Hand-over after Tuesday's visit. The customer makes pool pumps and filters and wants its own cleaning robot beside them: a corded, tracked pool cleaner with a wheeled caddy and a control box. It is for owners of family pools who now vacuum by hand. They expect 40,000 sets a year. It sells in the lower middle of the market, so cost matters a great deal, but it must not feel flimsy.

What it has to do:
- Clean the floor and walls of pools up to 10 x 5 m and 4 m deep, in concrete, fibreglass or vinyl. One key starts a cycle of three hours at most.
- Hold at least 2 litres of leaves and sand, 1 kg in all, and keep back grit over 0.25 mm. The owner empties it from above, without tools.
- Cleaner within 420 x 320 x 330 mm and 6.5 kg dry, without its cable.
- Run from a 230 V household socket, with 100 W for the cleaner. Wiring rules allow no more than 30 V d.c. in the water and keep the mains box 3.5 m from the pool's edge.
- Free itself or stop when something jams it.
- Keep a 12 mm test finger off the pump's moving parts.
- Stand in a shed on 500 x 620 mm of floor, under 1.1 m high, with cable and box on board. One person wheels it over paving and lawn.

It lives in chlorinated water, sand and full sun. Owners will carry it dripping and drop it on its side.

The customer moulds plastics and rubber, turns, stamps and winds motors, and has its own assembly lines. Its usual suppliers cover castings, extrusions, sheet and tube work, springs, foam, coatings, circuit boards and cable. It would like to build this on those lines, with standard seals, motors and fittings bought in.

The designer's answer:

**Staying on the wall**

The wall is the hardest case. Under water the cleaner must weigh little, yet press itself on. I budget 5.5 kg dry and add foam until about 2.4 N of weight remains. The pump does the pressing: its jet leaves at the top rear, and the inlet sucks at the floor.

Of the 100 W, the pump takes 72 W (2.4 A at 30 V). A 52 mm brushed motor gives 0.2 N m at 2,800 rpm. A 70 mm axial impeller of 28 mm pitch would move 28 mm x 47 rev/s x 34 cm², or 16 m³/h, without slip. I count on 11 m³/h. Through the 170 x 30 mm inlet that is 0.6 m/s, enough to lift sand. At the outlet, 3.1 kg/s at about 1.2 m/s pushes back with some 3.6 N. The jet leans rearward, so part of this drives the cleaner up the wall. With 1 N of suction and a friction of 0.5, I estimate 3.5 N upward against 2.4 N of weight. That is a thin margin.

The pump could sit before the filter or behind it. Before it, every twig passes the blades. I put it behind: water rises through a chimney, pushes a silicone flap open, and crosses 200 micron mesh before it reaches the impeller. When the pump stops, the flap falls shut and keeps the dirt in. The canister's section is about 173 cm² inside and 155 mm wide, which gives 2.7 litres.

**One motor for two tracks**

Two traction motors would steer freely. Each is 90 mm long, so two in line need 180 mm plus leads, against 134 mm inside the dry case. They also need another sealed shaft and another bridge. I use one. Forward, it drives both tracks. In reverse, a one-way clutch lets the far track go and a pawl holds it, so the cleaner pivots. The price is that every turn goes the same way and twists the cable, which therefore needs a swivel.

The gear motor gives 0.9 N m at 170 rpm. Gears of 17:27 and 17:56 reduce this 5.2 times, to 32 rpm at the wheels. With 22 slots at 14 mm pitch, a wheel moves the track 308 mm a turn, so the speed is 0.17 m/s. At 81% efficiency the wheels get 3.8 N m, or 78 N at the track. Grip under water is only a few newtons; the rest covers grit in the gears, flexing of the tracks and a caught brush.

The gears are acetal, module 1.5, with thinned teeth so that sand passes. At the current limit the motor gives 1.8 N m. If one track jams, its pinion carries 1.8 x 27/17 / 0.01275 = 224 N. On the 9 mm clutch pinion that is about 55 MPa with one tooth loaded, close to what acetal bears briefly. The other side's pinion is 12.8 mm wide, since it works alone in every turn, and sees 39 MPa. Two ribs across the chassis floor hold the motor's pinion in mesh.

The tracks are TPU, moulded 4 mm short between axles. That stretches them 1%, for about 40 N in each strand. The wheels run on acetal bushings, which water lubricates, on 10 mm pins of 316 steel at the rear.

A geared brush would scrub faster, but needs its own train in the dirtiest corner. I put the brush on the front axle and key one front wheel to it. Its blades reach 58 mm and move only about 30 mm/s faster than the floor passes. The brush mostly wipes, and I accept that at this price.

**Keeping 4 m of water out**

Both motors and the board share one case of glass-filled polypropylene. At 4 m the pressure is 0.039 N/mm². On the 87 x 134 mm floor, 3 mm thick, that gives 0.45 x 0.039 x 87² / 3² = 15 MPa. The material breaks at some 70 MPa; half of that, for weld lines and hours under load, is still twice the stress. A 3.5 mm O-ring in a 2.7 mm groove is squeezed 23%, and all eight screws stand outside it. Each shaft passes two spring-loaded seals with grease between them. The gearbox's pilot sits in the same bore as its seals, so they run true.

The cable enters the case through an M20 gland. Before that, a clamp on the body shell takes the pull, so the top cover comes off without disturbing it. Spare loops inside let the leads be plugged in while the case's cover is lifted.

With the box 3.5 m back from the middle of a long side, the farthest corner takes 3.5 + 7.1 + 4 = 14.6 m. I specify 16.5 m of floating cable. It carries 30 V and one signal core. A shunt tells the controller of a jam: it reverses after 1 s and stops after three tries.

**Out of the water**

The cleaner could lie flat on the caddy, but then the blades stay bent under it all winter. I stand it on its rear wheels, tilted 53 degrees. The brush is free, the water drains, and the lifting handle comes up to about 460 mm.

The caddy's column is 27 x 1.5 mm steel tube. A push of 100 N at the top of the grip, 0.87 m above the tray's seat, makes 87 N m; with a section modulus of 726 mm³ that is 120 MPa against a yield of 235. The plastic foot, its thread and the tray bear the same moment and have yet to be calculated. A hand nut clamps the tube's foot through the tray. Its inner thread covers 330 degrees, so that it draws straight from the mould. The control box snaps into a cradle on the head. It holds a sealed-in 150 W supply, loaded to 65% because it has no airflow.

**How it is made**

At 40,000 sets, moulds pay for nearly everything. ASA goes into the cleaner's outer covers, PC into its clear lid, ABS inside and underneath, polypropylene into the caddy, and flame-retardant PC-ABS round the mains supply. This asks for draft, walls of mostly 2.2 to 3 mm, and hollow posts instead of solid ones. The motor bracket and pump carrier are stamped, since they take heat and hold the motors square. The cleaner's axles and shafts are stainless, the brush core is extruded PVC, and the floats are fused foam beads.

The motor block is closed first, then fitted to a chassis that already holds brush and cross shaft. Clutch, shell, tracks, wheels and side plates follow, then floats, cable clamp, top cover and canister. For service, two screws free a side plate, and one screw frees each wheel and lets the track off.

**Against the request**

- Floor and walls: to be tested on concrete, fibreglass and vinyl. The climbing margin is about 1 N, and some 0.2 kg of sand in the canister uses it up. With the full 1 kg of sand it can't climb, so there the walls are missed. That sand weighs 6.1 N under water, so the cleaner would need 8.5 N upward, and the pump about 270 W instead of 72. With 100 W to spend, may it clean walls only while the canister is nearly empty?
- 10 x 5 m in three hours: one key starts the cycle, and I set 2.5 h. That is 1,500 m of travel with a 184 mm brush, or 276 m² swept, but without navigation. Coverage is to be tested.
- 4 m depth: the case's floor holds by calculation; its cover, its joint and seal life in sand are to be tested.
- Debris: met on volume at 2.7 litres. The mesh is 0.2 mm, and discs of it cover the four weep holes in the floor, which at 4 mm would let grit in. But the 0.6 mm joint between chimney and canister, the slots for the handle's hooks, the openings at the lid's latch and round the cable and the housing's seams of 0.3 to 0.5 mm let a little water past it, and grit over 0.25 mm with it, so the grit target is missed. Rubber lips must close all of these, and it has to be worked out how hooks and latch still move through theirs; then it is to be tested, also for trapped air, of which a quarter of a litre would cancel the 2.4 N of weight. It empties from above without tools. The 1 kg load is to be tested on the handle and hooks.
- Size: met, at about 374 x 290 x 300 mm with the bend relief.
- Mass: met on the budget, 5.5 kg, to be weighed.
- Supply: not shown. In normal running 30 V at 3.2 A is 96 W, but on estimated currents, to be measured. With both motors at their peak it briefly draws 6 A, or 180 W: may it, or must I lower the current limits? Nor does 30 V leave room for the supply's tolerance, so its output must be set lower and the pump's thrust recalculated. The cable reaches if the box stands by the middle of a long side; from a short side or a corner it doesn't, so there the reach is missed, and an owner may then move the mains box too near the water. A corner takes the most, 3.5 + 11.2 + 4 = 18.7 m, so with some 2 m to spare, as now, the cable must grow to 21 m. The 4.5 m more make about four turns of 1.1 m; their room on the hook and beside the plugs has to be worked out, and so has the voltage drop.
- Jams: to be tested. I estimate that the motor gears' centres open by 0.5 mm at the limit, and the clutch pinion has little reserve, so a stiffer mount and a wider pinion or lower limit must be worked out. A stop for a jammed impeller isn't set yet; the controller needs one.
- Finger: met by size; the gaps in the grille and between the intake vanes are 11.3 mm at most, under 12 mm.
- Storage: met, about 430 x 550 mm and 980 mm high. Wheeling over lawn is to be tested.
- Rough handling: to be tested. A fall on the side lands on the wheels' faces.
- Chlorine and sun: to be tested. The clutch spring is 304 steel and must become 316, like the shafts. Lid, wheels, tracks, box and caddy need UV-stabilised grades, and the shut box's temperature in full sun must be calculated.
- Cost: not costed; parts, moulds and assembly must be priced before release.
- Twisting cable: missed. If a straight run averages 10 m, the 1,500 m bring 150 turns, and at a quarter turn each that is nearly 40 twists in one cycle, so the floating cable must get a sealed swivel. Its place in the cable and on the caddy has to be worked out, and whether the twist overcomes the drag of its seals.

The model that follows still has the short cable, no swivel, the open gaps round the filter, the 304 spring, the full 30 V and the soft motor mount. These and the other changes named above must be made before you release it for sale.

design.py (build123d, millimetres) builds the pieces and their assembly, and ends with product, the parts list, where each made piece names the folder of its shop programs. Its other words: bodies: what moves as one, the first standing still; joins: how the copies of a body hold; joints: a tree, each at 0 in the pose drawn; after: joints that move first; holds_by: the pair that keeps a setting, or hand, or load; loose: taken away before the rest moves; stops: copies that meet at the end of a range; couples: gears, screws, belts and cables; followers: pushed along until they touch; springs: their two ends; cables: drawn only; order: each copy with the way it comes from, and how far; show: about six seconds of the product at work; comes_out: pulls right out; slack: loose by nature, but captive; pushed: stays until it is moved on; bends: pressed aside as the other moves; limbs: a latch, tab or flap that bends as part of its piece; yearly: how many are made in a year; spec: the ratings, loads, sizes and flows of such a product; turn: leaves its place by turning; lead: screwed in along its way; drives: what moves each axis; tools: tool points with their payload. Part 1 of 4:

FILE: design.py
"""Corded tracked pool cleaner, stored on its caddy with cable and control box."""

import functools
import math

from build123d import *


# The cleaner's own frame: x rearward from the front axle, y across, z up from the pool's floor.
WALL = 2.8
AXLE_Z = 57
TRACK_PITCH = 14
TRACK_RUN = 18  # pitches between the axles
WHEELBASE = TRACK_RUN * TRACK_PITCH
TILT = 53  # in the caddy
FRONT_AXLE = (88, 0, 322)
CLEANER = Pos(FRONT_AXLE) * Rot(0, TILT, 0) * Pos(0, 0, -AXLE_Z)

# Thread-forming screws, large and small
PILOT, CLEAR, BOSS, WELL = 3.2, 4.4, 8, 8.6
SMALL_PILOT, SMALL_CLEAR, SMALL_BOSS = 2.4, 3.3, 6

# Tracks and their wheels; the wheel's z runs outward from the cleaner's middle
TRACK_Y = (113, 143)
TRACK_R = (47, 51.5, AXLE_Z)  # inside, band, lugs
TRACK_TOOTH = (9, 4)  # width, height
TRACK_STRETCH = 4  # TPU of 90 Shore A, moulded this much shorter than the wheelbase: 40 N in each strand
WHEEL_SLOTS = 22
WHEEL_FACE = 145
WHEEL_HUB = (114.3, 134.3)
SHAFT_D = 10
BUSH_D, BUSH_BORE, BUSH_LONG, BUSH_FLANGE = 14, 10.2, 20, 1.5
BUSH_WAIST = -7  # the bore is narrowest here
SEAT_DRAFT = 0.55  # on seats and bores
SHUT_OFF = 3.2  # draft where the halves of a mould slide onto each other
AXLE_END = WHEEL_HUB[1] + BUSH_FLANGE + 0.4
AXLE_FLAT, TAPPED = 22, 11
STUB_Y, STUB_HEAD, STUB_SEAT = 94, (14, 3), (9.95, 16)  # rear axle: under its head; head across and high; bore and boss
RETAINER_T = 2.5
PLATE_FACE = 143.5
PLATE_SEAT = 118
PLATE_SCREWS = (WHEELBASE / 2 - 58, WHEELBASE / 2 + 58)
PLATE_SCREW_UP = 7

# Gear train
MODULE = 1.5
PINION, GEAR, RING = 17, 27, 56
GEAR_WIDTH, PINION_WIDTH, GEAR_HUB = 8, 9, 17
CROSS_ANGLE = 215  # from the rear axle to the cross shaft
MOTOR_ANGLE = 78  # from the cross shaft to the traction motor
CROSS_X = WHEELBASE + (RING - PINION) * MODULE / 2 * math.cos(math.radians(CROSS_ANGLE))
CROSS_Z = AXLE_Z + (RING - PINION) * MODULE / 2 * math.sin(math.radians(CROSS_ANGLE))
MOTOR_X = CROSS_X + (GEAR + PINION) * MODULE / 2 * math.cos(math.radians(MOTOR_ANGLE))
MOTOR_Z = CROSS_Z + (GEAR + PINION) * MODULE / 2 * math.sin(math.radians(MOTOR_ANGLE))
CROSS_PHASE = CROSS_ANGLE * (1 - RING / PINION)
MOTOR_PHASE = MOTOR_ANGLE + 180 + 180 / PINION - (CROSS_PHASE - MOTOR_ANGLE) * GEAR / PINION
GEAR_Y = 81.5
GEAR_PIN_Y = GEAR_Y - 4.5
PINION_Y = 122.5
CLIP_Y = 135.4
RATCHET = (6, 1.5, 10.7)  # teeth, height, radius
WASHER_Y, WASHER_T, DOG_LIFT, DOG_FLANGE = 112, 2, 2, 2.2
DOG_Y = WASHER_Y + WASHER_T + DOG_LIFT
DOG_LONG = CLIP_Y - PINION_WIDTH - RATCHET[1] - DOG_Y
CLUTCH_FLAT_Y = DOG_Y - DOG_LIFT - 0.5
SPRING_D, SPRING_WIRE, SPRING_FREE = 17, 0.8, 16
SPRING_LONG = DOG_LIFT + DOG_LONG - DOG_FLANGE
PAWL = (208.3, 48.8, 121)  # x and z of its tip in a slot of the far rear wheel, and its angle
PAWL_T, PAWL_Y, PAWL_EYES = 1.4, (113.4, 121.4), (40, 52)
CLIP_GROOVE = (7, 1)  # DIN 6799 - 7
CROSS_END = 138
FLAT, MOTOR_FLAT = 4, 3  # from the axis to each of two flats, on the 10 mm shafts and the gear motor's
PIN_D = 3

# Chassis
CHASSIS_Y = 106
CHASSIS_FLOOR, CHASSIS_RIM = 14, 113
TAIL = [(252, CHASSIS_RIM), (280, 149), (320, 149)]  # where the chassis rises to meet the shell
SHELF_Z = 124
CHASSIS_EDGE = [(-60, SHELF_Z), (-15, SHELF_Z), (-8, 141), (54, 141), (69.5, CHASSIS_RIM), *TAIL]
ARCH_R = 61
CHEEK_BOSS_Y = 112.5
CROSS_BOSS_Y = {-1: PINION_Y - BUSH_FLANGE - 0.4, 1: WASHER_Y - BUSH_FLANGE}
INLET = (76, 106, 170, 144)  # front, rear, width, top
MOUNTS = [(188, -40), (188, 40), (256, -24), (256, 24)]
MOUNT_Z = 38
FLOOR_RIB = 2.1  # thickness at the root
WEEP_D, WEEP_MESH_D, WEEPS = 4, 8, [(x, side * y) for x, y in ((187, 72), (274, 48)) for side in (-1, 1)]  # they drain the bays beyond the floor's ribs
SHELL_SCREWS = [(x, y) for x in (124, 198) for y in (-97, 97)]
DRAINS = [(222, y) for y in (-58, 58)]
DRAIN_SCREWS = [(-16, -10), (-16, 10)]
FLAP_T, FLAP_COLLAR = 1.5, (5.4, 1.2)  # each screw of a flap seats on a collar: diameter, height
FRONT_FLOAT = (-10, 68, 100, 20)  # front, rear, half width, height
FLOAT_PEGS = [(4, y) for y in (-70, 70)]

# Brush
BRUSH_R, BRUSH_CORE_R, BRUSH_HALF = AXLE_Z + 1, 21, 92
BRUSH_RING, BRUSH_RINGS, BRUSH_BLADES = 22.25, 4, 14  # width, rings a side, blades

# Body: half sections (x, y, z) at the foot and the crease, and (x, y) at heights over the seam
SEAM_Z, SLOPE = 204, 5.7
RISE = math.tan(math.radians(SLOPE))
FOOT = [(x, y, CHASSIS_RIM) for x, y in ((-60, 110), (0, 110), (40, 110), (72, 110), (100, 110), (155, 110), (207, 110), (248, 109.5), (278, 101), (289, 60), (293, 0))]
CREASE = [(-60, 116, 142), (0, 118.5, 145), (40, 120, 147), (72, 120.5, 137), (100, 121, 127), (155, 121, 132), (207, 120, 145), (250, 116, 155), (281, 104, 159), (292, 61, 160), (296, 0, 160)]
UPPER = {
    0: [(-60, 119), (0, 122), (40, 124), (72, 125), (100, 126), (155, 126), (207, 124), (252, 120), (285, 106.5), (298, 63), (303, 0)],
    20: [(-60, 113), (0, 116), (40, 118), (72, 119), (100, 120), (155, 120), (207, 118), (251, 113), (282, 100), (295, 60), (300, 0)],
    37: [(-60, 103), (0, 106), (40, 108), (72, 109.5), (100, 110), (155, 110), (207, 108), (249, 103), (277, 91), (289, 55), (294, 0)],
    47: [(-60, 93), (0, 96), (40, 98), (72, 99.5), (100, 100), (155, 100), (207, 98), (246, 93), (271, 82), (283, 50), (288, 0)],
}
FRONT = [(100, -35, -26, 122), (168, -32, -20, 122), (204, -29, -12, 122), (262, -17, 4, 96)]  # z, x in the middle, x at the side, half width
FRONT_CORNER = 14
FRONT_SIDE = 112
APRON_Z = 117
SEAM_GAP = 0.3
WHEEL_ARCH = [(-26, APRON_Z), (-12, 134, 25), (32, 138, 50), (76, CHASSIS_RIM - 1)]
COVER_SCREWS = [(x, y) for x in (84, 216) for y in (-97, 97)]
POST_Z = 198
POST_RIB = 35  # two ribs at this angle tie each post to the flank
REAR_FLOAT = (CHASSIS_RIM + 15, 96, 120)  # foot, shoulder, height
NOZZLE = [(240, 236, 43.5, 0), (268, 236, 42.8, 0), (283, 242, 36.3, 0.15), (300, 251, 26.8, 0.35)]  # z, x, radius, taper to the front
NOZZLE_LIP = (222, 298, 15)  # x, z, fall to the rear in degrees
SCOOP = (8, 79, 206)  # back, half width, floor
GRIP_SCREWS = [(-10, y) for y in (-67, 67)]
GRIP_Z = 232
CABLE_D = 11
RELIEF_D, RELIEF_END, RELIEF_BITE = 14, 70, 0.6
CLAMP = Pos(266, 76, 240) * Rot(0, 0, 50)  # the cable leaves along its x
CLAMP_SPAN = 14

# The deck's frame carries lid and canister: z = 0 is the lid's seat
DECK_H = 37
DECK = Pos(0, 0, SEAM_Z + DECK_H) * Rot(0, -SLOPE, 0)
DECK_END = 233
OPENING = (14, 190.5, 88.5)
CAN_WALL = 2.2
CAN_Y, CAN_TAPER = 82, 1.6
CAN_FLANGE, CAN_TOP = -10, 3.7
CAN_FRONT, CAN_REAR = 24, 180
CAN_STEP = (27, 77, -92)  # front, rear, height
CAN_FOOT = (98, 124, -216)
CAN_MOUTH = (-146, -106, 64)  # low, high, half width
FLAP_SCREWS = [(58, y) for y in (-48, 0, 48)]
MESH_T = 0.5
LID_WALL, LID_LOW, LID_HIGH = 2.5, 9, 24.5
LID_WINDOW = (50, 172, 70)
GASKET_T = 4
HINGE, HINGE_R, LID_OPEN = (186.2, -3.3), 3.5, 114.5  # the lid's pins, x and z
KNUCKLE_Y, KNUCKLE_T = 76.5, 3  # the lid's ears, each in a fork of the canister
KEEPER = (14.5, 16.9, -5)  # front, rear, top
KEEPER_LEAD = (1.1, 30)  # width and angle of the ramp that takes the latch's tail
LATCH_HALF, LATCH_X, LATCH_T, LATCH_BITE, LATCH_TAIL = 12, 17.3, 1.9, 1, -22
LATCH_HOOK = 12  # the barb's face rises toward its tip by this angle, so that the load draws it under the keeper
VENT_X, VENT_D, VENT_STEM, VENT_HOLES = 156, 20, 3, (4, 4, 6)  # holes: count, diameter, from the middle
PIVOT = (118, 13.5)
LOCK_Y = (92.5, 99)
LOCK_R, LOCK_BUMP = (16.8, 21), 15.7

# Motor block
CASE_WALL = 3
CASE = [(178, -67, 14), (265, -67, 14), (265, 67, 14), (178, 67, 14)]  # inside, at the joint
CASE_FLOOR, CASE_JOINT = 47, 104
CASE_SCREWS = [(172, -73), (172, 73), (271, -73), (271, 73), (164, 0), (279, 0), (210, -81), (210, 81)]  # each 14 outside the room, clear of the O-ring
CORD, GROOVE = 3.5, (2.3, 6.9, 2.7)  # O-ring; groove from the inside wall, and its depth
LID_Z = CASE_JOINT + 3.5
SEAL = (8, 22, 5)
SEALS = 2  # in tandem on each shaft, with grease between them
SEAL_Y, SEAL_DEEP = 70, SEALS * SEAL[2] + 0.8
MOTOR_Y = 61
MOTOR_D, GEARBOX_LONG, MOTOR_LONG, MOTOR_PCD = 36, 33, 57, 28
SPIGOT, SPIGOT_LONG, SHEET = 20, 8.5, 1.5
BRACKET = (17, 27, -7, -21)  # half widths of plate and foot; where the foot widens, and its end
BRACKET_DROP = 20.5  # from the motor's axis to the underside of the foot
BRACKET_HOLES = [(x, -14) for x in (-23, 23)]  # from the middle of the motor's face
PAD_SIZE = (20, 18, 10)
PUMP_X, PUMP_D, PUMP_LONG = 236, 52, 90
PUMP_Z = CASE_JOINT - 3.5
PUMP_TOP = PUMP_Z + PUMP_LONG
PUMP_SEAL_Z = PUMP_TOP + 6.5
PUMP_PCD, CARRIER_SPAN, COWL_SPAN = 32, 37, 57
IMPELLER_Z, IMPELLER_R, IMPELLER_HIGH, IMPELLER_SEAT = 210, 35, 17, 11
IMPELLER_BLADES, BLADE_SWEEP, BLADE_PITCH, BLADE_T = 3, 90, 28, 2
COWL_Z, GRILLE_Z, COWL_VANES, GRILLE_VANES = 117, 250, 24, 18
GLAND = (196, 42)
BOARD = (197.5, 0, 62)
BOARD_SIZE, BOARD_T = (34, 114), 1.6
BOARD_PLUGS = [(0, 44), (-8, 7), (-7, -42)]  # cable, pump, traction
BOARD_HOLES = [(-12.5, -52), (-12.5, 52), (12.5, -52), (12.5, 6)]

# Caddy, in the product's frame
CADDY_R, CADDY_RIM, CADDY_WIDE, CADDY_Y = 104, 80, 32, 175
CADDY_SPOKES, CADDY_TREAD = 3, 60
STEM_D, CAP_SEAT = 16, 13
TRAY_WALL, TRAY_Z, TRAY_Y, TRAY_NOSE_Y = 3, 18, 165, 128
TRAY_PLAN = [(-24, -TRAY_NOSE_Y, 12), (100, -TRAY_NOSE_Y, 8), (112, -TRAY_Y, 14), (306, -TRAY_Y, 26), (356, -62, 130), (356, 62, 130), (306, TRAY_Y, 26), (112, TRAY_Y, 14), (100, TRAY_NOSE_Y, 8), (-24, TRAY_NOSE_Y, 12)]
TRAY_EDGE = [(-60, 98), (56, 54, 40), (103, 38), (105, TRAY_Z + 1), (390, TRAY_Z + 12)]
TRAY_FEET = [(302, y) for y in (-92, 92)]
TRAY_RIB, TRAY_RIB_Z = 3.2, (130, 64)  # the ribs under the nose: thickness at the top; top and bottom
CROSS_RIBS_X, KEY_RIB_Y = (14, 87), 31.5  # they box in the tube's foot
RAMP_RIB_Y, RAMP_RIB_END = 38, 136
AXLE_BOSS = (117, 156.6)
TUBE_D, TUBE_WALL, TUBE_LEAN, TUBE_BEND, TUBE_R = 27, 1.5, 11, 60, 54
TUBE_SEAT = Pos(46, 0, 108) * Rot(0, -TUBE_LEAN, 0)
TUBE_RISE, TUBE_ARM, TUBE_IN_HEAD = 439, 171, 142  # seat to corner, corner to head, length in the head
TUBE_PIN_Z = 50
THREAD_D, THREAD_PITCH, THREAD_DEEP, THREAD_CREST, THREAD_FLANK = 38, 5, 1.8, 1.4, 30  # moulded, trapezoidal
THREAD_Z, THREAD_TURNS, THREAD_PLAY, NUT_SWEEP = 5, 3, 0.3, 330
HEAD_ANGLE = 90 + TUBE_LEAN - TUBE_BEND
HEAD = TUBE_SEAT * Pos(0, 0, TUBE_RISE) * Rot(0, TUBE_LEAN - HEAD_ANGLE, 0) * Pos(TUBE_ARM, 0, 0)  # x along the tube's upper end
HEAD_LOW, HEAD_HIGH, HEAD_WALL = -20, 25, 2.6
HEAD_Y, HEAD_FLARE, ARM_T = 42, 6, 12  # the sides flare from this half width, and leave 114 for the hand
HEAD_REACH, HEAD_BOSS = 80, 30  # beyond the widest side; the length of the screws' bosses
GRIP_SEAM = ((280, 186), (230, 171))
HEAD_LOOP = [(0, -17, 6), (22, HEAD_LOW, 20), (148, HEAD_LOW, 20), (192, -16, 70), (253, 39, 110), (287, 117, 70), (263, 204, 11), (234, 195, 11), (259, 121, 50), (228, 65, 90), (170, 14, 8), (154, HEAD_HIGH, 8), (19, HEAD_HIGH, 10), (0, 15, 6)]
LOOP_ENDS = [((160, 40), (215, -25)), ((283, 177), (222, 160))]  # where head and grip face the opening
CABLE_HOOK = [(140, -10), (160, -32, 14), (187, -43, 20), (242, -94, 24), (304, -70, 5), (298, -54, 5), (248, -75, 12), (174, -8)]
HOOK_HALF = 32
HEAD_SCREWS = [(252, 187), (166, -4)]
TUBE_SCREW_X = 76
CRADLE_SCREWS = (28, 124)
CRADLE_SEAT, CRADLE_REST, CRADLE_RIM = 16, 4, 9
LUG_Y, LUG_HALF, LUG_Z = 78, 6, (0.6, 2.8)  # on each side of the control box, over its floor
CATCH_LONG, CATCH_T, CATCH_BITE = 22, 2.6, 1.1
CATCH_LEAD, CATCH_HOLD = 30, 55  # it goes on with 12 N and comes off with 34 N

# Control box: z = 0 is the joint of its halves; rows are z, half length, half width
BOX_X = 80
BOX = HEAD * Pos(BOX_X, 0, HEAD_HIGH + CRADLE_REST + 54)
BOX_WALL = 2.6
BOX_LOW = [(-1, 103, 96), (-20, 101, 94), (-36, 95, 88), (-48, 84, 77), (-54, 72, 64)]
BOX_HIGH = [(1, 103, 96), (20, 101, 94), (40, 93, 86), (55, 76, 71), (62, 58, 55)]
BOX_SCREWS = [(x, y) for x in (-52, 52) for y in (-66, 66)]
BOX_POST_Z = 28
SEALING_T, SQUEEZED = 1, 0.8  # rubber washers under glands and the box's screws
BAND_HALF = 8.5
PORT_X, PORT_Y, PORT_Z = -23, 93.3, -29
GUARD_END, GUARD_PITCH = 60, 5
PSU_SIZE, PSU_Z = (159, 97, 30), -42
PSU_TERMINALS = 9.5 - PSU_SIZE[0] / 2
PSU_HOLES = [(x, y) for x in (-52.5, 52.5) for y in (-38.5, 38.5)]
KEYPAD = [(-46, -30, 18), (-6, -44, 4), (-6, 44, 4), (-46, 30, 18)]
CONTROL_Z, CONTROL_SIZE = 48, (56, 76)
CONTROL_PLUGS = [(0, -28), (0, 28), (-22, 0)]  # supply, socket, keypad
CONTROL_HOLES = [(x, y) for x in (-23.5, 23.5) for y in (-33.5, 33.5)]

BASE = (Align.CENTER, Align.CENTER, Align.MIN)
ACROSS = Plane.XZ.location  # an outline's x and y become x and z; it grows toward -y


def tan(degrees):
    return math.tan(math.radians(degrees))


def polar(radius, degrees):
    return radius * math.cos(math.radians(degrees)), radius * math.sin(math.radians(degrees))


def rectangle(x0, x1, y0, y1, radius=0):
    return [(x0, y0, radius), (x1, y0, radius), (x1, y1, radius), (x0, y1, radius)]


def outline(corners, inset=0.0):
    """A face from corners (x, y) or (x, y, radius), with its edges moved inward by inset."""
    if sum(a[0] * b[1] - b[0] * a[1] for a, b in zip(corners, [*corners[1:], corners[0]])) < 0:
        corners = corners[::-1]
    points, runs = [Vector(c[0], c[1]) for c in corners], []
    for k, corner in enumerate(corners):
        come, go = (points[k] - points[k - 1]).normalized(), (points[(k + 1) % len(points)] - points[k]).normalized()
        turn = math.atan2(come.cross(go).Z, come.dot(go))
        inward = Vector(-come.Y - go.Y, come.X + go.X).normalized()
        tip = points[k] + inward * (inset / math.cos(turn / 2))
        if len(corner) > 2 and corner[2]:
            radius = max(corner[2] - inset * math.copysign(1, turn), 0.5)
            back, sag = radius * abs(math.tan(turn / 2)), radius * (1 / math.cos(turn / 2) - 1)
            runs.append([tip - come * back, tip + inward * math.copysign(sag, turn), tip + go * back])
        else:
            runs.append([tip])
    edges = []
    for run, after in zip(runs, [*runs[1:], runs[0]]):
        edges += [Edge.make_three_point_arc(*run)] if len(run) > 1 else []
        edges.append(Edge.make_line(run[-1], after[0]))
    return Face(Wire(edges))


def prism(corners, z0, z1, draft=1.0, inset=0.0):
    """The outline at z0, drawn to z1 and narrowing on the way by its draft."""
    way = 1 if z1 > z0 else -1
    face = outline([(c[0], way * c[1], *c[2:]) for c in corners], inset)
    solid = Solid.extrude_taper(face, Vector(0, 0, abs(z1 - z0)), draft) if draft else Solid.extrude(face, Vector(0, 0, abs(z1 - z0)))
    return solid.moved(Pos(0, 0, z0) * Rot(90 - 90 * way, 0, 0))


def across(corners, y0, y1, draft=0.0, inset=0.0):
    """An outline in x and z, drawn from y0 to y1."""
    return prism(corners, -y0, -y1, draft, inset).moved(ACROSS)


def wedge(half, z0, z1, draft):
    """All that lies within half of the middle at z0, narrowing toward z1 by the draft."""
    end = half - abs(z1 - z0) * tan(draft)
    return prism([(-half, z0), (half, z0), (end, z1), (-end, z1)], -400, 400, 0).moved(Plane.YZ.location)


def post(d, z0, z1, draft=0.6):
    """A round of diameter d at z0 that narrows toward z1 by its draft; a negative draft widens it."""
    plane, long = Plane((0, 0, z0), (1, 0, 0), (0, 0, z1 - z0)), abs(z1 - z0)
    return Solid.make_cone(d / 2, d / 2 - long * tan(draft), long, plane) if draft else Solid.make_cylinder(d / 2, long, plane)


def half_section(corners, inset=0.0):
    """An outline in radius and z, to be revolved."""
    return outline(corners, inset).moved(ACROSS)


def outward(side, x, y, z, phase=0):
    """A place on the cleaner's near (-1) or far (1) side, with z pointing outward; phase turns from x toward z."""
    return Pos(x, side * y, z) * Rot(-90 * side, 0, 0) * Rot(0, 0, -side * phase)


def teeth(count, tip, root, thin):
    """Involute teeth with one on +x; tip and root in modules, thin is taken off each tooth at the pitch circle."""
    pitch_r = count * MODULE / 2
    base_r, tip_r, root_r = pitch_r * math.cos(math.radians(20)), pitch_r + tip * MODULE, pitch_r - root * MODULE
    involute = lambda r: math.degrees(math.tan(a := math.acos(min(base_r / r, 1))) - a)
    half = lambda r: 90 / count - math.degrees(thin / 2 / pitch_r) + involute(pitch_r) - involute(r)
    start, edges = max(root_r, base_r), []
    radii = (start, (start + tip_r) / 2, tip_r)
    for k in range(count):
        mid, step = k * 360 / count, 360 / count
        up, down = [polar(r, mid - half(r)) for r in radii], [polar(r, mid + half(r)) for r in radii[::-1]]
        feet = [polar(root_r, a) for a in (mid - half(start), mid + half(start), mid + step - half(start))]
        edges += [Edge.make_line(feet[0], up[0])] if start > root_r else []
        edges += [Edge.make_three_point_arc(*up), Edge.make_line(up[-1], down[0]), Edge.make_three_point_arc(*down)]
        edges += [Edge.make_line(down[-1], feet[1])] if start > root_r else []
        edges.append(Edge.make_line(feet[1], feet[2]))
    return Face(Wire(edges))


def d_shape(d, flat):
    """A round with a flat on +x."""
    half = math.sqrt(d * d / 4 - flat * flat)
    return Face(Wire([Edge.make_three_point_arc((flat, half), (-d / 2, 0), (flat, -half)), Edge.make_line((flat, -half), (flat, half))]))


def two_flats(d, flat):
    """A round with a flat on +x and one on -x."""
    half = math.sqrt(d * d / 4 - flat * flat)
    return Face(Wire([edge for s in (1, -1) for edge in (Edge.make_line((s * flat, -s * half), (s * flat, s * half)), Edge.make_three_point_arc((s * flat, s * half), (0, s * d / 2), (-s * flat, s * half)))]))


# ---------------------------------------------------------------- body


def girth(half, inset):
    """The points of a section round the body, from a half row of them, moved inward by inset, and their spline parameters."""
    row = [Vector(x, -y, z) for x, y, z in half] + [Vector(p) for p in half[-2::-1]]
    steps = [0, 60, 100, 132, 160, 215, 267, 311, 346, 392, 454]
    steps += [2 * steps[-1] - s for s in steps[-2::-1]]
    curve = Edge.make_spline(row, parameters=steps).geom_adaptor()
    ways = [Vector(curve.DN(s, 1)) for s in steps]
    row = [p + Vector(-w.Y, w.X).normalized() * inset for p, w in zip(row, ways)]
    return row, steps


def ring_wire(half, inset, height=None):
    row, steps = girth(half, inset)
    if height is not None:
        row = [Vector(p.X, p.Y, SEAM_Z + height + RISE * p.X) for p in row]
    return Wire([Edge.make_spline(row, parameters=steps), Edge.make_line(row[-1], row[0])])


def upper_wire(height, inset, shift=0.0):
    return ring_wire([(x, y, 0) for x, y in UPPER[height]], inset, height + shift)


@functools.cache
def lower_body(inset):
    """From the foot over the crease to the seam; a room runs 1 past the seam."""
    foot = [(x, y, z + inset) for x, y, z in FOOT]
    crease = [(x, y, z + 0.4 * inset) for x, y, z in CREASE]
    return Solid.make_loft([ring_wire(foot, 0.55 * inset), ring_wire(crease, inset), upper_wire(0, inset, bool(inset))], ruled=True)


@functools.cache
def front_body(inset):
    """All that lies behind the bowed front face, which sweeps back into the flanks."""
    wires, half = [], (0.3, 0.55, 0.72, 0.83, 0.91, 0.97, 1.02, 1.07)
    steps = [*(-f for f in half[::-1]), 0, *half]
    for z, middle, side, wide in FRONT:
        row = [(middle + (side - middle) * (f * wide / FRONT_SIDE) ** 2 + FRONT_CORNER * f**14 + inset, -f * (wide - 0.7 * inset), z) for f in steps]
        edge = row[0][0]
        wires.append(Wire([Edge.make_spline(row, parameters=[100 * f for f in steps]), *Wire.make_polygon([row[-1], (edge, -170, z), (360, -170, z), (360, 170, z), (edge, 170, z), row[0]], close=False).edges()]))
    return Solid.make_loft(wires).fuse(prism(rectangle(80, 360, -170, 170), FRONT[-1][0], 320, 0))


def under_seam(height=0.0):
    return across([(-100, 0), (400, 0), (400, SEAM_Z + height + RISE * 400), (-100, SEAM_Z + height - RISE * 100)], -200, 200)


def wheel_arch():
    return across([(-70, 90), (-70, APRON_Z), *WHEEL_ARCH, (WHEEL_ARCH[-1][0], 90)], -150, 150)


def under_tail(inset):
    return across([(TAIL[0][0] - 14, CHASSIS_RIM - 18), *TAIL[1:], (TAIL[-1][0], CHASSIS_RIM - 18)], -150, 150, 0, -SEAM_GAP - inset)


def shell_opening():
    """In the floor, whose far rear corner stays and carries the cable's clamp."""
    return prism([(-70, -89), (274, -89, 10), (288, 0, 100), (280, 50, 6), (238, 89, 10), (-70, 89)], CHASSIS_RIM - 5, TAIL[-1][1] + 8, 0)


def post_ribs():
    rib = prism(rectangle(2, 36, -1.3, 1.3), CHASSIS_RIM + 1, POST_Z - 1, SEAT_DRAFT)
    return [Pos(x, y) * Rot(0, 0, math.copysign(90, y) + angle) * rib for x, y in COVER_SCREWS for angle in (-POST_RIB, POST_RIB)]


def clamp_posts():
    return [tuple((CLAMP * Pos(0, y)).position)[:2] for y in (-CLAMP_SPAN, CLAMP_SPAN)]


def clamp_seat():
    """Two hollow posts with a saddle rib between them, which a rib along the cable ties to the wall"""
    foot = CHASSIS_RIM + 1 - CLAMP.position.Z
    with BuildPart() as seat:
        with Locations(CLAMP):
            add(prism(rectangle(-2.1, 2.1, -CLAMP_SPAN, CLAMP_SPAN), foot, 0, SEAT_DRAFT))
            add(prism(rectangle(-1, 50, -1.9, 1.9), foot, -RELIEF_D, SEAT_DRAFT) & CLAMP.inverse() * lower_body(WALL / 2))
            with Locations((0, -CLAMP_SPAN), (0, CLAMP_SPAN)):
                add(post(15, foot, 0, 1.3))
            with Locations((0, 0, RELIEF_BITE)):
                Cylinder(RELIEF_D / 2, 8, rotation=(0, 90, 0), mode=Mode.SUBTRACT)
    return seat.part


def make_body_shell():
    with BuildPart() as shell:
        add(lower_body(0))
        add(lower_body(WALL).cut(under_tail(WALL)), mode=Mode.SUBTRACT)
        with Locations(*COVER_SCREWS):  # hollow posts for the top cover
            add(post(12.4, CHASSIS_RIM + 1, POST_Z, 1.3))
        add([rib & lower_body(WALL / 2) for rib in post_ribs()])
        with Locations(*COVER_SCREWS):
            add(post(7.4, CHASSIS_RIM - 1, POST_Z - 16, 1.3), mode=Mode.SUBTRACT)
            add(post(PILOT, POST_Z, POST_Z - 13.5, SEAT_DRAFT), mode=Mode.SUBTRACT)
        add(clamp_seat())
        with Locations(*clamp_posts()):
            add([post(10.6, CHASSIS_RIM - 1, 160, 1.3), post(8, 160, CLAMP.position.Z - 14, 1.2)], mode=Mode.SUBTRACT)
            add(post(PILOT, CLAMP.position.Z, CLAMP.position.Z - 11.5, SEAT_DRAFT), mode=Mode.SUBTRACT)
        with Locations(*SHELL_SCREWS):
            add(post(BOSS + 0.4, CHASSIS_RIM + 1, CHASSIS_RIM + 15))
            add(post(PILOT, CHASSIS_RIM, CHASSIS_RIM + 13, SEAT_DRAFT), mode=Mode.SUBTRACT)
        for side in (-1, 1):  # the gill in each flank
            add(gill(side), mode=Mode.SUBTRACT)
        add(front_body(WALL + SEAM_GAP), mode=Mode.INTERSECT)
        add([wheel_arch(), under_tail(0)], mode=Mode.SUBTRACT)
        add(shell_opening(), mode=Mode.SUBTRACT)
    return shell.part


def gill(side):
    """A shallow lens whose top edge looks down, so that it draws with the flank."""
    ends = ((62, 123.3), (118, 123.3), (174, 123.3))
    crown, drop = [Vector(x, side * (y + 0.7), z) for (x, y), z in zip(ends, (172, 170, 180))], Vector(0, 0, -26)
    crown[1] -= Vector(0, side * 1.7, 0)
    crown[0] -= Vector(0, side * 1.2, 0)
    out = Vector(0, side * 8, 0)
    wires = [Wire.make_polygon([p, p + out + Vector(0, 0, 5), p + out + drop, p + drop - Vector(0, side * 0.25, 0)]) for p in crown]
    return Solid.make_loft(wires)


def nozzle(inset):
    wires = []
    for z, x, radius, taper in NOZZLE:
        front = inset * (1 + 1.6 * taper)
        points = [polar(1, a) for a in range(0, 360, 30)]
        row = [(x + (front - inset) / 2 + c * (radius - (front + inset) / 2), s * (radius + 10 * taper - inset) * (1 + taper * c * 0.6), z) for c, s in points]
        wires.append(Wire([Edge.make_spline(row, periodic=True, parameters=list(range(13)))]))
    return Solid.make_loft(wires)


def over_lip():
    x, z, fall = NOZZLE_LIP
    return across([(x - 60, z + 60 * tan(fall)), (x + 70, z - 70 * tan(fall)), (x + 70, 340), (x - 60, 340)], -60, 60)


def scoop(inset):
    back, half, floor = SCOOP
    grown = (300 - floor) * tan(1.5)
    return prism(rectangle(-70, back + grown, -half - grown, half + grown, 6), 300, floor - inset, 1.5, -inset)


def cover_body(inset):
    """The dome with its deck, scoop, screw wells and nozzle, moved inward by inset; a room is open below the seam."""
    top = max(UPPER)
    lean = {0: 1, 20: 1.1, 37: 1.3, top: 0.55}
    wires = [upper_wire(h, inset * lean[h], -inset * (h == top)) for h in UPPER]
    with BuildPart() as body:
        add(Solid.make_loft(wires))
        add(across([(-120, -inset), (DECK_END + inset, -inset), (DECK_END + 6 + inset, 30), (-120, 30)], -150, 150).moved(DECK), mode=Mode.SUBTRACT)
        add(nozzle(inset))
        add(scoop(inset), mode=Mode.SUBTRACT)
        add(under_seam(SEAM_GAP).cut(scoop(inset)) if inset else lower_body(0))
        with Locations(*COVER_SCREWS):
            add(post(WELL + 1.5 * inset, POST_Z + WALL - inset, 280, -0.6), mode=Mode.SUBTRACT)
        add(front_body(inset), mode=Mode.INTERSECT)
    return body.part


def cable_notch():
    half = RELIEF_D / 2 + 0.2
    return CLAMP * prism([(-half - 1, -16), (half + 1, -16), (half, half, half - 0.2), (-half, half, half - 0.2)], -10, 60, 0).moved(Plane.YZ.location)


def deck_holes():
    front, rear, half = OPENING
    slots = [rectangle(x0, x1, *sorted((side * (LOCK_Y[0] - 1), side * (LOCK_Y[1] + 1)))) for side in (-1, 1) for x0, x1 in ((PIVOT[0] - 23, PIVOT[0] - 2.5), (PIVOT[0] + 2.5, PIVOT[0] + 9))]
    flat = lambda corners: [(c[0] * math.cos(math.radians(SLOPE)), *c[1:]) for c in corners]
    return [prism(flat(c), SEAM_Z + 30, 280, 0) for c in (rectangle(front, rear, -half, half, 6), *slots)]


def make_top_cover():
    with BuildPart() as cover:
        add(cover_body(0))
        add(cover_body(WALL), mode=Mode.SUBTRACT)
        add(prism(rectangle(-70, 330, -140, 140), 90, APRON_Z, 0), mode=Mode.SUBTRACT)
        add(over_lip(), mode=Mode.SUBTRACT)
        with Locations(*GRIP_SCREWS):  # hollow posts inside the lifting handle
            add(post(12.8, SCOOP[2] - 1, GRIP_Z, 1))
            add(post(WELL + 0.4, SCOOP[2] - WALL - 1, GRIP_Z - WALL, 1), mode=Mode.SUBTRACT)
            add(post(CLEAR, GRIP_Z - 4, GRIP_Z, 0), mode=Mode.SUBTRACT)
        with Locations(*COVER_SCREWS):
            add(post(CLEAR, POST_Z, POST_Z + 4, 0), mode=Mode.SUBTRACT)
        add(cable_notch(), mode=Mode.SUBTRACT)
        add(deck_holes(), mode=Mode.SUBTRACT)
    return cover.part


def grip_body(inset):
    """The lifting handle: a bowed bar on two legs."""
    back, half, floor = SCOOP
    wires = []
    for z, middle, side, rear, wide in ((floor - inset, -32, -22, 5, half - 0.6), (236, -29, -19, 2, half - 2.2), (252, -24, -15.5, -2, half - 4.4), (262 - inset, -19 - inset / 2, -13 - inset / 2, -6 + inset / 2, half - 7)):
        w, a, b = wide - inset, side + inset, rear - inset
        wires.append(Wire([Edge.make_three_point_arc((a, w, z), (middle + inset, 0, z), (a, -w, z)), Edge.make_line((a, -w, z), (b, -w, z)), Edge.make_three_point_arc((b, -w, z), (b + middle - side, 0, z), (b, w, z)), Edge.make_line((b, w, z), (a, w, z))]))
    return Solid.make_loft(wires)


def grip_opening(inset):
    return prism([(-57, 195), (57, 195), (53, 241, 14), (-53, 241, 14)], -60, 20, 0, -inset).moved(Plane.YZ.location)


def make_lifting_handle():
    wall = 2.4
    with BuildPart() as handle:
        add(grip_body(0))
        add(grip_body(wall), mode=Mode.SUBTRACT)
        with BuildPart(mode=Mode.PRIVATE) as inside:  # ribs and screw bosses
            with Locations(*[(0, y) for y in (-42, -21, 0, 21, 42)]):
                add(prism(rectangle(-40, 10, -0.9, 0.9), 265, 230, 0.5))
            with Locations(*GRIP_SCREWS):
                add(post(BOSS - 0.4, GRIP_Z, 265, -0.6))
                add(post(PILOT, GRIP_Z, GRIP_Z + 27, SEAT_DRAFT), mode=Mode.SUBTRACT)
            add(grip_body(wall / 2), mode=Mode.INTERSECT)
        add(inside.part)
        add(grip_opening(0), mode=Mode.SUBTRACT)
    return handle.part


def float_notch():
    """Room for the two ribs of the post."""
    wide = lambda y: 3.9 + y * tan(POST_RIB)
    return prism([(-wide(0), 0), (wide(0), 0), (wide(14), 14), (-wide(14), 14)], REAR_FLOAT[2], 0, 0.6)


def make_rear_float():
    """Foam block on a rear post, reaching up round the top cover's screw well"""
    foot, shoulder, high = REAR_FLOAT
    step = POST_Z - foot - 0.5
    with BuildPart() as block:
        add(prism(rectangle(-40, 40, -42, 11, 6), 0, shoulder, 0.6))
        add(prism(rectangle(-32, 32, -31, 9.5, 6), shoulder, high, 0.6))
        add(post(11.3, 0, step, 1.3), mode=Mode.SUBTRACT)
        add(post(14.4, step, high, -0.6), mode=Mode.SUBTRACT)
        add(float_notch(), mode=Mode.SUBTRACT)
        with Locations(Vector(clamp_posts()[1]) - Vector(COVER_SCREWS[3])):  # room for the cable clamp's post
            add(post(16.4, 0, high, -0.6), mode=Mode.SUBTRACT)
    return block.part


def make_front_float():
    """Foam slab on two pegs over the brush, under the canister's step"""
    front, rear, half, high = FRONT_FLOAT
    with BuildPart() as slab:
        add(prism(rectangle(front, rear, -half, half, 6), 0, high, 1))
        with Locations(*FLOAT_PEGS):
            add(post(4, 0, high, 0.6), mode=Mode.SUBTRACT)
    return slab.part


def make_bend_relief():
    """Sleeve on the floating cable; z = 0 lies in the clamp, between its collars"""
    bore, r, collar = CABLE_D / 2 + 0.05, RELIEF_D / 2, RELIEF_D / 2 + 1.5
    with BuildPart() as relief:
        revolve(half_section([(bore, -8), (collar, -8), (collar, -5.1), (r, -5.1), (r, 5.1), (collar, 5.1), (collar, 8), (r, 9), (r, 38), (bore + 0.9, RELIEF_END), (bore, RELIEF_END)]), Axis.Z)
    return relief.part


def make_cable_clamp():
    """Saddle that squeezes the bend relief, and the cable in it, onto the body shell"""
    grip = RELIEF_D / 2
    with BuildPart() as clamp:
        add(prism(rectangle(-5, 5, -CLAMP_SPAN - 5, CLAMP_SPAN + 5, 4), 0, -3, 0))
        add(prism(rectangle(-5, 5, -grip - 2.8, grip + 2.8), 0, -grip - 2, 1))
        with Locations((0, 0, RELIEF_BITE)):
            Cylinder(grip, 12, rotation=(0, 90, 0), mode=Mode.SUBTRACT)
        with Locations((0, -CLAMP_SPAN), (0, CLAMP_SPAN)):
            Cylinder(CLEAR / 2, 8, mode=Mode.SUBTRACT)
    return clamp.part


# ---------------------------------------------------------------- chassis


def chassis_body(inset):
    """The tub, with its floor arched over the brush; a room runs out at the top."""
    plan = [(-15, -120), (258, -120), (277, -100, 20), (290, 0, 300), (277, 100, 20), (258, 120), (-15, 120), (-31, 0, 500)]
    with BuildPart() as tub:
        add(prism(plan, 150, CHASSIS_FLOOR + inset, 1, inset - 0.6))
        with BuildSketch(Plane.XZ):
            with BuildLine():
                r = ARCH_R + inset
                start = Vector(*polar(r, 2)) + Vector(0, AXLE_Z)
                Polyline((0, AXLE_Z + r), (-60, AXLE_Z + r), (-60, 0), (r + 2, 0), start)
                RadiusArc(start, (0, AXLE_Z + r), -r)
            make_face()
        extrude(amount=130, both=True, mode=Mode.SUBTRACT)
        add(wedge(CHASSIS_Y - inset + 0.5 * bool(inset), 150, 0, 0.5 * bool(inset)), mode=Mode.INTERSECT)
    return tub.part


def over_chassis():
    return across([*CHASSIS_EDGE, (CHASSIS_EDGE[-1][0], 200), (CHASSIS_EDGE[0][0], 200)], -200, 200)


def chimney(inset):
    """The inlet duct, whose slanting mouth meets the canister; inset 0 is its bore."""
    front, rear, width, top = INLET
    mouth = [(CAN_FOOT[0] - 0.6, CAN_FOOT[2]), (CAN_STEP[1] - 0.6, CAN_STEP[2]), (-50, CAN_STEP[2]), (-50, -260), (CAN_FOOT[0] + 6.8, -260)]
    with BuildPart() as duct:
        add(prism(rectangle(front, rear, -100, 100), CHASSIS_FLOOR, top - inset, 0.7, inset))
        add(wedge(width / 2 - inset, CHASSIS_FLOOR, top + 10, 9), mode=Mode.INTERSECT)
        add(across(mouth, -110, 110).moved(DECK), mode=Mode.INTERSECT)
    return duct.part


def niche(inset):
    """Two pilasters in each side wall, up which a driver reaches the screws of the body shell."""
    return [prism(rectangle(x - 6, x + 6, *sorted((y - math.copysign(6.5, y), math.copysign(130, y))), 4), CHASSIS_FLOOR, CHASSIS_RIM - WALL - inset, 0.6, inset - 1) for x, y in SHELL_SCREWS]


def pawl_place():
    x, z, angle = PAWL
    return outward(1, x, 0, z, angle)


def fender(side):
    """Closes the wheel arch, so that the pump draws through the inlet and not round the track."""
    arch = [(WHEEL_ARCH[0][0], 90), *WHEEL_ARCH, (WHEEL_ARCH[-1][0], 90)]
    with BuildPart() as strip:
        add(across(arch, side * CHASSIS_Y, side * (CHASSIS_Y + 9.8), 0, 0.4))
        add(across(arch, side * CHASSIS_Y, side * 130, 0, 3), mode=Mode.SUBTRACT)
        add(prism(rectangle(-40, 70, -130, 130), CHASSIS_RIM + 0.5, 150, 0), mode=Mode.INTERSECT)
        add(lower_body(0), mode=Mode.INTERSECT)
        add(front_body(WALL + 0.6), mode=Mode.INTERSECT)
    return strip.part


def stub_pillar(side):
    """Inside the wall, from the floor to the rear axle; the axle's head lies on its face."""
    r, foot = STUB_SEAT[1] / 2, CHASSIS_FLOOR + 1
    arch = [(WHEELBASE - r - 0.5, foot), (WHEELBASE + r + 0.5, foot), (WHEELBASE + r - 0.1, AXLE_Z + r, r - 0.2), (WHEELBASE - r + 0.1, AXLE_Z + r, r - 0.2)]
    return across(arch, side * (STUB_Y - 2), side * (CHASSIS_Y - 1)).cut(wedge(STUB_Y - (AXLE_Z - STUB_HEAD[0] / 2) * tan(SEAT_DRAFT), 0, 100, -SEAT_DRAFT))


def stub_pocket(side):
    """Cores the pillar out from the outside."""
    half, inner = STUB_SEAT[1] / 2 - 2.2, STUB_Y + 2.4
    pocket = across(rectangle(WHEELBASE - half, WHEELBASE + half, CHASSIS_FLOOR + WALL, AXLE_Z - 2, 1), side * WHEEL_HUB[0], side * inner, 0.6)
    return pocket.cut(outward(side, WHEELBASE, 0, AXLE_Z) * post(STUB_SEAT[1] + 0.4, inner - 1, WHEEL_HUB[0] + 1))


def chassis_bores(side):
    """What the slide of one side draws: the seats of bushings and rear axle, and the screws' pilots."""
    inner = CHASSIS_Y - 4
    holes = [outward(side, x, 0, z) * post(BUSH_D, end, inner, SEAT_DRAFT) for x, z, end in ((0, AXLE_Z, CHEEK_BOSS_Y), (CROSS_X, CROSS_Z, CROSS_BOSS_Y[side]))]
    holes += [outward(side, WHEELBASE, 0, AXLE_Z) * post(STUB_SEAT[0], WHEEL_HUB[0], STUB_Y - 1, 0), stub_pocket(side)]
    holes += [pawl_place() * Pos(PAWL_EYES[0], 0) * post(SMALL_PILOT, PAWL_Y[0], CHASSIS_Y - WALL - 1, SEAT_DRAFT)] if side > 0 else []
    return holes + [outward(side, x, 0, AXLE_Z + PLATE_SCREW_UP) * post(SMALL_PILOT, PLATE_SEAT, CHASSIS_Y, SEAT_DRAFT) for x in PLATE_SCREWS]


def floor_ribs():
    """Two ribs from side to side through the wells of the motor block, which hold its pinion in mesh"""
    ends = [*SHELL_SCREWS[2:], *[(x, math.copysign(STUB_Y + 1, y)) for x, y in MOUNTS[2:]]]
    return [prism(strip(a, b, 0, FLOOR_RIB / 2), CHASSIS_FLOOR + 1, MOUNT_Z - 1, 0.6) for a, b in (MOUNTS[:2], MOUNTS[2:], *zip(MOUNTS, ends))]


def drain_slots():
    return [prism(rectangle(x + dx - 3.5, x + dx + 3.5, y - 14, y + 14, 3), CHASSIS_FLOOR, CHASSIS_FLOOR + WALL, 0) for x, y in DRAINS for dx in (-5, 5, 15)]


def drain_screws():
    return [(x + dx, y + dy) for x, y in DRAINS for dx, dy in DRAIN_SCREWS]


def make_chassis():
    cheek = [(-15, AXLE_Z + ARCH_R + 1), (-13.5, 42, 14), (ARCH_R + 3, 24), (ARCH_R + 3, AXLE_Z + ARCH_R + 1)]
    with BuildPart() as chassis:
        add(chassis_body(0))
        for side in (-1, 1):
            add(across(cheek, side * (CHASSIS_Y - 4), side * CHASSIS_Y).cut(wedge(CHASSIS_Y - 2.4, 20, 125, 0.5)))
        add(chassis_body(WALL), mode=Mode.SUBTRACT)
        add(over_chassis(), mode=Mode.SUBTRACT)
        add(prism(rectangle(-40, -15, -CHASSIS_Y, CHASSIS_Y), SHELF_Z - 2.4, SHELF_Z, 0).cut(chassis_body(WALL)) & front_body(WALL + 0.5))  # meets the apron
        with Locations(*FLOAT_PEGS):
            add(post(4.6, AXLE_Z + ARCH_R + 1, AXLE_Z + ARCH_R + 26, 0.6))
        add(chimney(-WALL))
        add(chimney(0), mode=Mode.SUBTRACT)
        add(floor_ribs())
        add([p & wedge(CHASSIS_Y, 0, 150, 0) for p in niche(-WALL)])
        add(niche(0), mode=Mode.SUBTRACT)
        with Locations(*SHELL_SCREWS):
            add(post(CLEAR, CHASSIS_RIM - 4, CHASSIS_RIM, 0), mode=Mode.SUBTRACT)
        with Locations(*MOUNTS):  # wells for the screws of the motor block
            add(post(WELL + 6, CHASSIS_FLOOR + 1, MOUNT_Z, 1))
            add(post(WELL + 1, CHASSIS_FLOOR, MOUNT_Z - WALL, 1), mode=Mode.SUBTRACT)
            add(post(CLEAR, CHASSIS_FLOOR, MOUNT_Z, 0), mode=Mode.SUBTRACT)
        for side in (-1, 1):
            with Locations(outward(side, 0, 0, AXLE_Z)):
                add(post(BUSH_D + 6, CHASSIS_Y, CHEEK_BOSS_Y, 1))
            with Locations(outward(side, CROSS_X, 0, CROSS_Z)):
                add(post(BUSH_D + 6.4, CHASSIS_Y, CROSS_BOSS_Y[side], 1))
            add(stub_pillar(side))
            with Locations(outward(side, WHEELBASE, 0, AXLE_Z)):
                add(post(STUB_SEAT[1] + 0.6, CHASSIS_Y, WHEEL_HUB[0] - 0.3, 1))
            add(across(rectangle(WHEELBASE - 1.2, WHEELBASE + 1.2, AXLE_Z, AXLE_Z + 36), side * CHASSIS_Y, side * (TRACK_Y[0] - 0.7), 1))
            with Locations(outward(side, WHEELBASE, 0, AXLE_Z, CROSS_ANGLE)):  # a rib holds the gears' centres
                add(prism(rectangle(4, 21, -1.2, 1.2), CHASSIS_Y, min(CROSS_BOSS_Y[side], WHEEL_HUB[0] - 0.3) - 0.3, 1))
            with Locations(*[outward(side, x, 0, AXLE_Z + PLATE_SCREW_UP) for x in PLATE_SCREWS]):
                add(post(SMALL_BOSS + 2, CHASSIS_Y, PLATE_SEAT, 1))
            for x0, x1 in ((0, 110), (138, 184), (212, WHEELBASE)):  # guides for the track
                add(across(rectangle(x0, x1, AXLE_Z + 48, AXLE_Z + 50.4), side * CHASSIS_Y, side * (TRACK_Y[0] - 0.7), 1))
            add(fender(side))
        with Locations(pawl_place() * Pos(PAWL_EYES[0], 0)):
            add(post(SMALL_BOSS + 1.4, CHASSIS_Y, PAWL_Y[0], 1))
        with Locations(pawl_place() * Pos(PAWL_EYES[1], 0)):
            add([post(4.6, CHASSIS_Y, PAWL_Y[0], 1), post(3.1, PAWL_Y[0], PAWL_Y[1] - 1, 0)])
        add([*chassis_bores(-1), *chassis_bores(1)], mode=Mode.SUBTRACT)
        add(drain_slots(), mode=Mode.SUBTRACT)
        with Locations(*WEEPS):
            add(post(WEEP_D, CHASSIS_FLOOR, CHASSIS_FLOOR + WALL, 0), mode=Mode.SUBTRACT)
            add(post(WEEP_MESH_D + 0.4, CHASSIS_FLOOR + WALL - MESH_T, CHASSIS_FLOOR + WALL + 0.5, -1), mode=Mode.SUBTRACT)  # the mesh's seat
        with Locations(*drain_screws()):
            add([post(BOSS, CHASSIS_FLOOR + 1, CHASSIS_FLOOR + 15), post(FLAP_COLLAR[0], CHASSIS_FLOOR, CHASSIS_FLOOR - FLAP_COLLAR[1], 1)])
            add(post(PILOT, CHASSIS_FLOOR - FLAP_COLLAR[1], CHASSIS_FLOOR + 13, SEAT_DRAFT), mode=Mode.SUBTRACT)
    return chassis.part


def make_weep_mesh():
    """Over a weep hole, in a recess on the inside of the floor"""
    with BuildPart() as mesh:
        Cylinder(WEEP_MESH_D / 2, MESH_T, align=BASE)
    return mesh.part


def drain_flap_outline():
    return rectangle(-22, 23, -18, 18, 4)


def make_drain_flap():
    """Sucked shut by the pump, it drops open when the cleaner is lifted out"""
    with BuildPart() as flap:
        extrude(outline(drain_flap_outline()), amount=FLAP_T)
        with Locations(*DRAIN_SCREWS):
            Hole(FLAP_COLLAR[0] / 2)
    return flap.part


# ---------------------------------------------------------------- tracks, wheels and brush


def track_stations():
    """Each lug's place on the line of the axles, and the way it points."""
    step = 360 / WHEEL_SLOTS
    runs = [(k * TRACK_PITCH, angle) for k in range(1, TRACK_RUN) for angle in (90, 270)]
    return runs + [(x, start + k * step) for x, start in ((0, 90), (WHEELBASE, 270)) for k in range(WHEEL_SLOTS // 2 + 1)]


def make_track():
    """Its middle lies between the axles, and z = 0 is its inner edge."""
    inside, band, lugs = TRACK_R
    span = WHEELBASE - TRACK_STRETCH
    stations = [Pos((x / WHEELBASE - 0.5) * span, 0) * Rot(0, 0, angle) for x, angle in track_stations()]
    with BuildPart() as track:
        with BuildSketch():
            SlotCenterToCenter(span, 2 * band)
            SlotCenterToCenter(span, 2 * inside, mode=Mode.SUBTRACT)
            with Locations(*stations):
                Polygon((band - 1, -2.6), (lugs - 0.02, -1.4), (lugs - 0.02, 1.4), (band - 1, 2.6), align=None)
        extrude(amount=TRACK_Y[1] - TRACK_Y[0])
        with BuildSketch():  # driving teeth
            with Locations(*stations):
                Polygon((inside - TRACK_TOOTH[1], -1.8), (inside + 1, -2.6), (inside + 1, 2.6), (inside - TRACK_TOOTH[1], 1.8), align=None)
        extrude(amount=TRACK_TOOTH[0])
    return track.part


def wheel_room():
    """The hollow behind the wheel's dished face."""
    face, slot_end = WHEEL_FACE, TRACK_Y[0] + TRACK_TOOTH[0] + 0.3
    with BuildPart() as room:
        low, high = teeth(RING, 1.25, 0.8, -0.55), teeth(RING, 1.15, 0.9, -0.13)  # the gaps of the ring gear
        loft([low.moved(Pos(0, 0, slot_end)), high.moved(Pos(0, 0, face - 2.6))], ruled=True)
        add(post(2 * 44.2, TRACK_Y[0] - 1, slot_end, 1))
        hub = [(0, TRACK_Y[0] - 2), (9.6, TRACK_Y[0] - 2), (10, WHEEL_HUB[1] - 2.6), (12, WHEEL_HUB[1] - 2.6), (12.2, face - 6.4), (22, face - 6.4), (27, face - 2.6), (27, face), (0, face)]
        revolve(half_section(hub), Axis.Z, mode=Mode.SUBTRACT)
    return room.part

def make_track_wheel():
    inside, face, slot_end = TRACK_R[0], WHEEL_FACE, TRACK_Y[0] + TRACK_TOOTH[0] + 0.3
    with BuildPart() as wheel:
        profile = [(BUSH_D / 2 - BUSH_LONG * tan(SEAT_DRAFT), WHEEL_HUB[0]), (11, WHEEL_HUB[0]), (11, TRACK_Y[0]), (inside - 0.1, TRACK_Y[0]), (inside, slot_end), (inside - 0.22, face - 1.4), (inside - 1.4, face), (43, face), (42.4, face - 0.5), (41.8, face), (25.5, face, 4), (21, face - 3.9, 4), (9.8, face - 3.9), (9.6, WHEEL_HUB[1]), (BUSH_D / 2, WHEEL_HUB[1])]
        revolve(half_section(profile), Axis.Z)
        add(wheel_room(), mode=Mode.SUBTRACT)
        with PolarLocations(0, WHEEL_SLOTS, 90):  # slots for the track's teeth
            add(prism(rectangle(42, 49, -3, 3), TRACK_Y[0], slot_end, 1), mode=Mode.SUBTRACT)
        with PolarLocations(16, 6):  # holes round the hub
            add(post(5.5, face - 3.9, face - 6.4, 2), mode=Mode.SUBTRACT)
        with PolarLocations(0, 2):  # keyways for the brush drive hub
            add(prism(rectangle(6, 8.8, -2, 2), WHEEL_HUB[1], WHEEL_HUB[1] - 6, 0.6), mode=Mode.SUBTRACT)
    return wheel.part


def bushing_profile():
    r, slope = BUSH_D / 2 + 0.04, tan(SEAT_DRAFT)
    bore = lambda z: (BUSH_BORE / 2 + abs(z - BUSH_WAIST) * slope, z)
    end = r - BUSH_LONG * slope
    return [(BUSH_BORE / 2 + 0.5, BUSH_FLANGE), (9, BUSH_FLANGE), (9, 0), (r, 0), (end, 0.6 - BUSH_LONG), (end - 0.4, -BUSH_LONG), (BUSH_BORE / 2 + 0.5, -BUSH_LONG), bore(0.4 - BUSH_LONG), bore(BUSH_WAIST), bore(BUSH_FLANGE - 0.4)]


def make_bushing():
    """Water-lubricated; z = 0 is the face under its flange"""
    with BuildPart() as bushing:
        revolve(half_section(bushing_profile()), Axis.Z)
    return bushing.part


def make_brush_drive_hub():
    """Takes the place of a bushing in the near front wheel, and keys it to the axle's two flats"""
    outside = bushing_profile()[1:6]
    with BuildPart() as hub:
        revolve(half_section([(0, BUSH_FLANGE), *outside, (0, -BUSH_LONG)]), Axis.Z)
        for end in (BUSH_FLANGE, -BUSH_LONG):
            grown = abs(end - BUSH_WAIST) * tan(SEAT_DRAFT)
            loft([two_flats(BUSH_BORE + 2 * by, FLAT + 0.08 + by).moved(Pos(0, 0, z)) for z, by in ((BUSH_WAIST, 0), (end, grown))], ruled=True, mode=Mode.SUBTRACT)
        with PolarLocations(0, 2):
            add(prism(rectangle(6, 8.7, -1.9, 1.9), 0, -5.5, 0.6))
    return hub.part


def make_wheel_retainer():
    with BuildPart() as retainer:
        revolve(half_section([(CLEAR / 2, 0), (8.8, 0), (8.6, RETAINER_T, 1), (CLEAR / 2, RETAINER_T)]), Axis.Z)
    return retainer.part


def plate_screws():
    return [(x - WHEELBASE / 2, -PLATE_SCREW_UP) for x in PLATE_SCREWS]


def plate_body(inset):
    """The side plate between the wheels, about its own middle; a room is open toward the chassis."""
    half, high, reach, skirt, bevel = WHEELBASE / 2, 45, 47.6, 12, 4
    with BuildPart() as plate:
        add(prism(rectangle(-half + 20, half - 20, -high, high), PLATE_FACE - skirt - bool(inset), PLATE_FACE + 0.5, 1, inset))
        with Locations((-half, 0), (half, 0)):
            add(post(2 * (reach + inset), PLATE_FACE - skirt - 2, PLATE_FACE + 1, -1), mode=Mode.SUBTRACT)
            add(post(2 * (reach + inset - 1), PLATE_FACE - bevel - 1 - 0.4 * inset, PLATE_FACE + 1, -45), mode=Mode.SUBTRACT)
        with Locations((0, 0, PLATE_FACE - 420)):  # crowned across
            Cylinder(420 - inset, WHEELBASE, rotation=(0, 90, 0), mode=Mode.INTERSECT)
        with Locations(*plate_screws()):
            add(post(6.4 + 1.6 * inset, PLATE_SEAT + 2.4 - inset, PLATE_FACE + 1, -0.6), mode=Mode.SUBTRACT)
    return plate.part


def make_side_plate():
    with BuildPart() as plate:
        add(plate_body(0))
        add(plate_body(2.4), mode=Mode.SUBTRACT)
        with Locations(*plate_screws()):
            add(post(10.2, PLATE_SEAT, PLATE_FACE - 2, -0.6))
            add(post(6.4, PLATE_SEAT + 2.4, PLATE_FACE + 1, -0.6), mode=Mode.SUBTRACT)
            add(post(SMALL_CLEAR, PLATE_SEAT, PLATE_FACE, 0), mode=Mode.SUBTRACT)
        with BuildSketch(Plane.XY.offset(PLATE_FACE - 1.6)) as foot:  # the long raised crease
            with Locations((0, 21)):
                Ellipse(58, 7)
        with BuildSketch(Plane.XY.offset(PLATE_FACE + 0.5)) as crest:
            with Locations((0, 21)):
                Ellipse(40, 0.8)
        loft([foot.sketch, crest.sketch], ruled=True)
    return plate.part


def make_brush_core():
    with BuildPart() as core:
        with BuildSketch():
            Circle(BRUSH_CORE_R)
            Circle(BRUSH_CORE_R - 2.5, mode=Mode.SUBTRACT)
            Circle(SHAFT_D / 2 + 2.8)
            with PolarLocations(0, 2, 45, 180):
                Rectangle(2 * BRUSH_CORE_R + 4, 2.6)
            Circle(SHAFT_D / 2 + 0.1, mode=Mode.SUBTRACT)
        extrude(amount=BRUSH_HALF, both=True)
        Cylinder(PIN_D / 2, 60, rotation=(0, 90, 0), mode=Mode.SUBTRACT)
    return core.part


def make_blade_ring():
    """A key every quarter turn sets neighbours half a blade apart."""
    with BuildPart() as ring:
        with BuildSketch():
            Circle(BRUSH_CORE_R + 4.4)
            Circle(BRUSH_CORE_R - 0.5, mode=Mode.SUBTRACT)
            with PolarLocations(0, 2, 45, 180):
                Rectangle(2 * BRUSH_CORE_R + 4.4, 2.9, mode=Mode.SUBTRACT)
        extrude(amount=BRUSH_RING / 2, both=True)
        with BuildSketch():
            with PolarLocations(0, BRUSH_BLADES):
                Polygon((BRUSH_CORE_R + 3.6, -1.6), (BRUSH_R, -0.8), (BRUSH_R, 0.8), (BRUSH_CORE_R + 3.6, 1.6), align=None)
        extrude(amount=BRUSH_RING / 2 - 0.8, both=True)
    return ring.part


def make_brush_axle():
    """Its keyed end is at +z"""
    with BuildPart() as axle:
        Cylinder(SHAFT_D / 2, 2 * AXLE_END)
        chamfer(axle.edges().filter_by(GeomType.CIRCLE), 0.5)
        with Locations(*[(s * (FLAT + 1), 0, AXLE_END - AXLE_FLAT) for s in (-1, 1)]):
            Box(2, SHAFT_D, AXLE_FLAT, align=BASE, mode=Mode.SUBTRACT)
        with Locations(Pos(0, 0, AXLE_END), Pos(0, 0, -AXLE_END) * Rot(180, 0, 0)):
            add(tapped_hole(), mode=Mode.SUBTRACT)
        Cylinder(PIN_D / 2, 20, rotation=(0, 90, 0), mode=Mode.SUBTRACT)
    return axle.part


def rear_axle_profile():
    (head, high), long, r = STUB_HEAD, AXLE_END - STUB_Y, SHAFT_D / 2
    return [(0, -high), (head / 2, -high, 0.8), (head / 2, 0), (r, 0), (r, long - 0.5), (r - 0.5, long), (0, long)]


def make_rear_axle():
    """Pressed into the chassis from inside, and knurled where it sits there; z = 0 is the face under its head"""
    with BuildPart() as stub:
        revolve(half_section(rear_axle_profile()), Axis.Z)
        with Locations((0, 0, AXLE_END - STUB_Y)):
            add(tapped_hole(), mode=Mode.SUBTRACT)
    return stub.part


def tapped_hole():
    """M4, under z = 0."""
    with BuildPart() as hole:
        revolve(half_section([(0, 0), (2, 0), (2, -TAPPED), (1.65, -TAPPED), (1.65, -14), (0, -15)]), Axis.Z)
    return hole.part
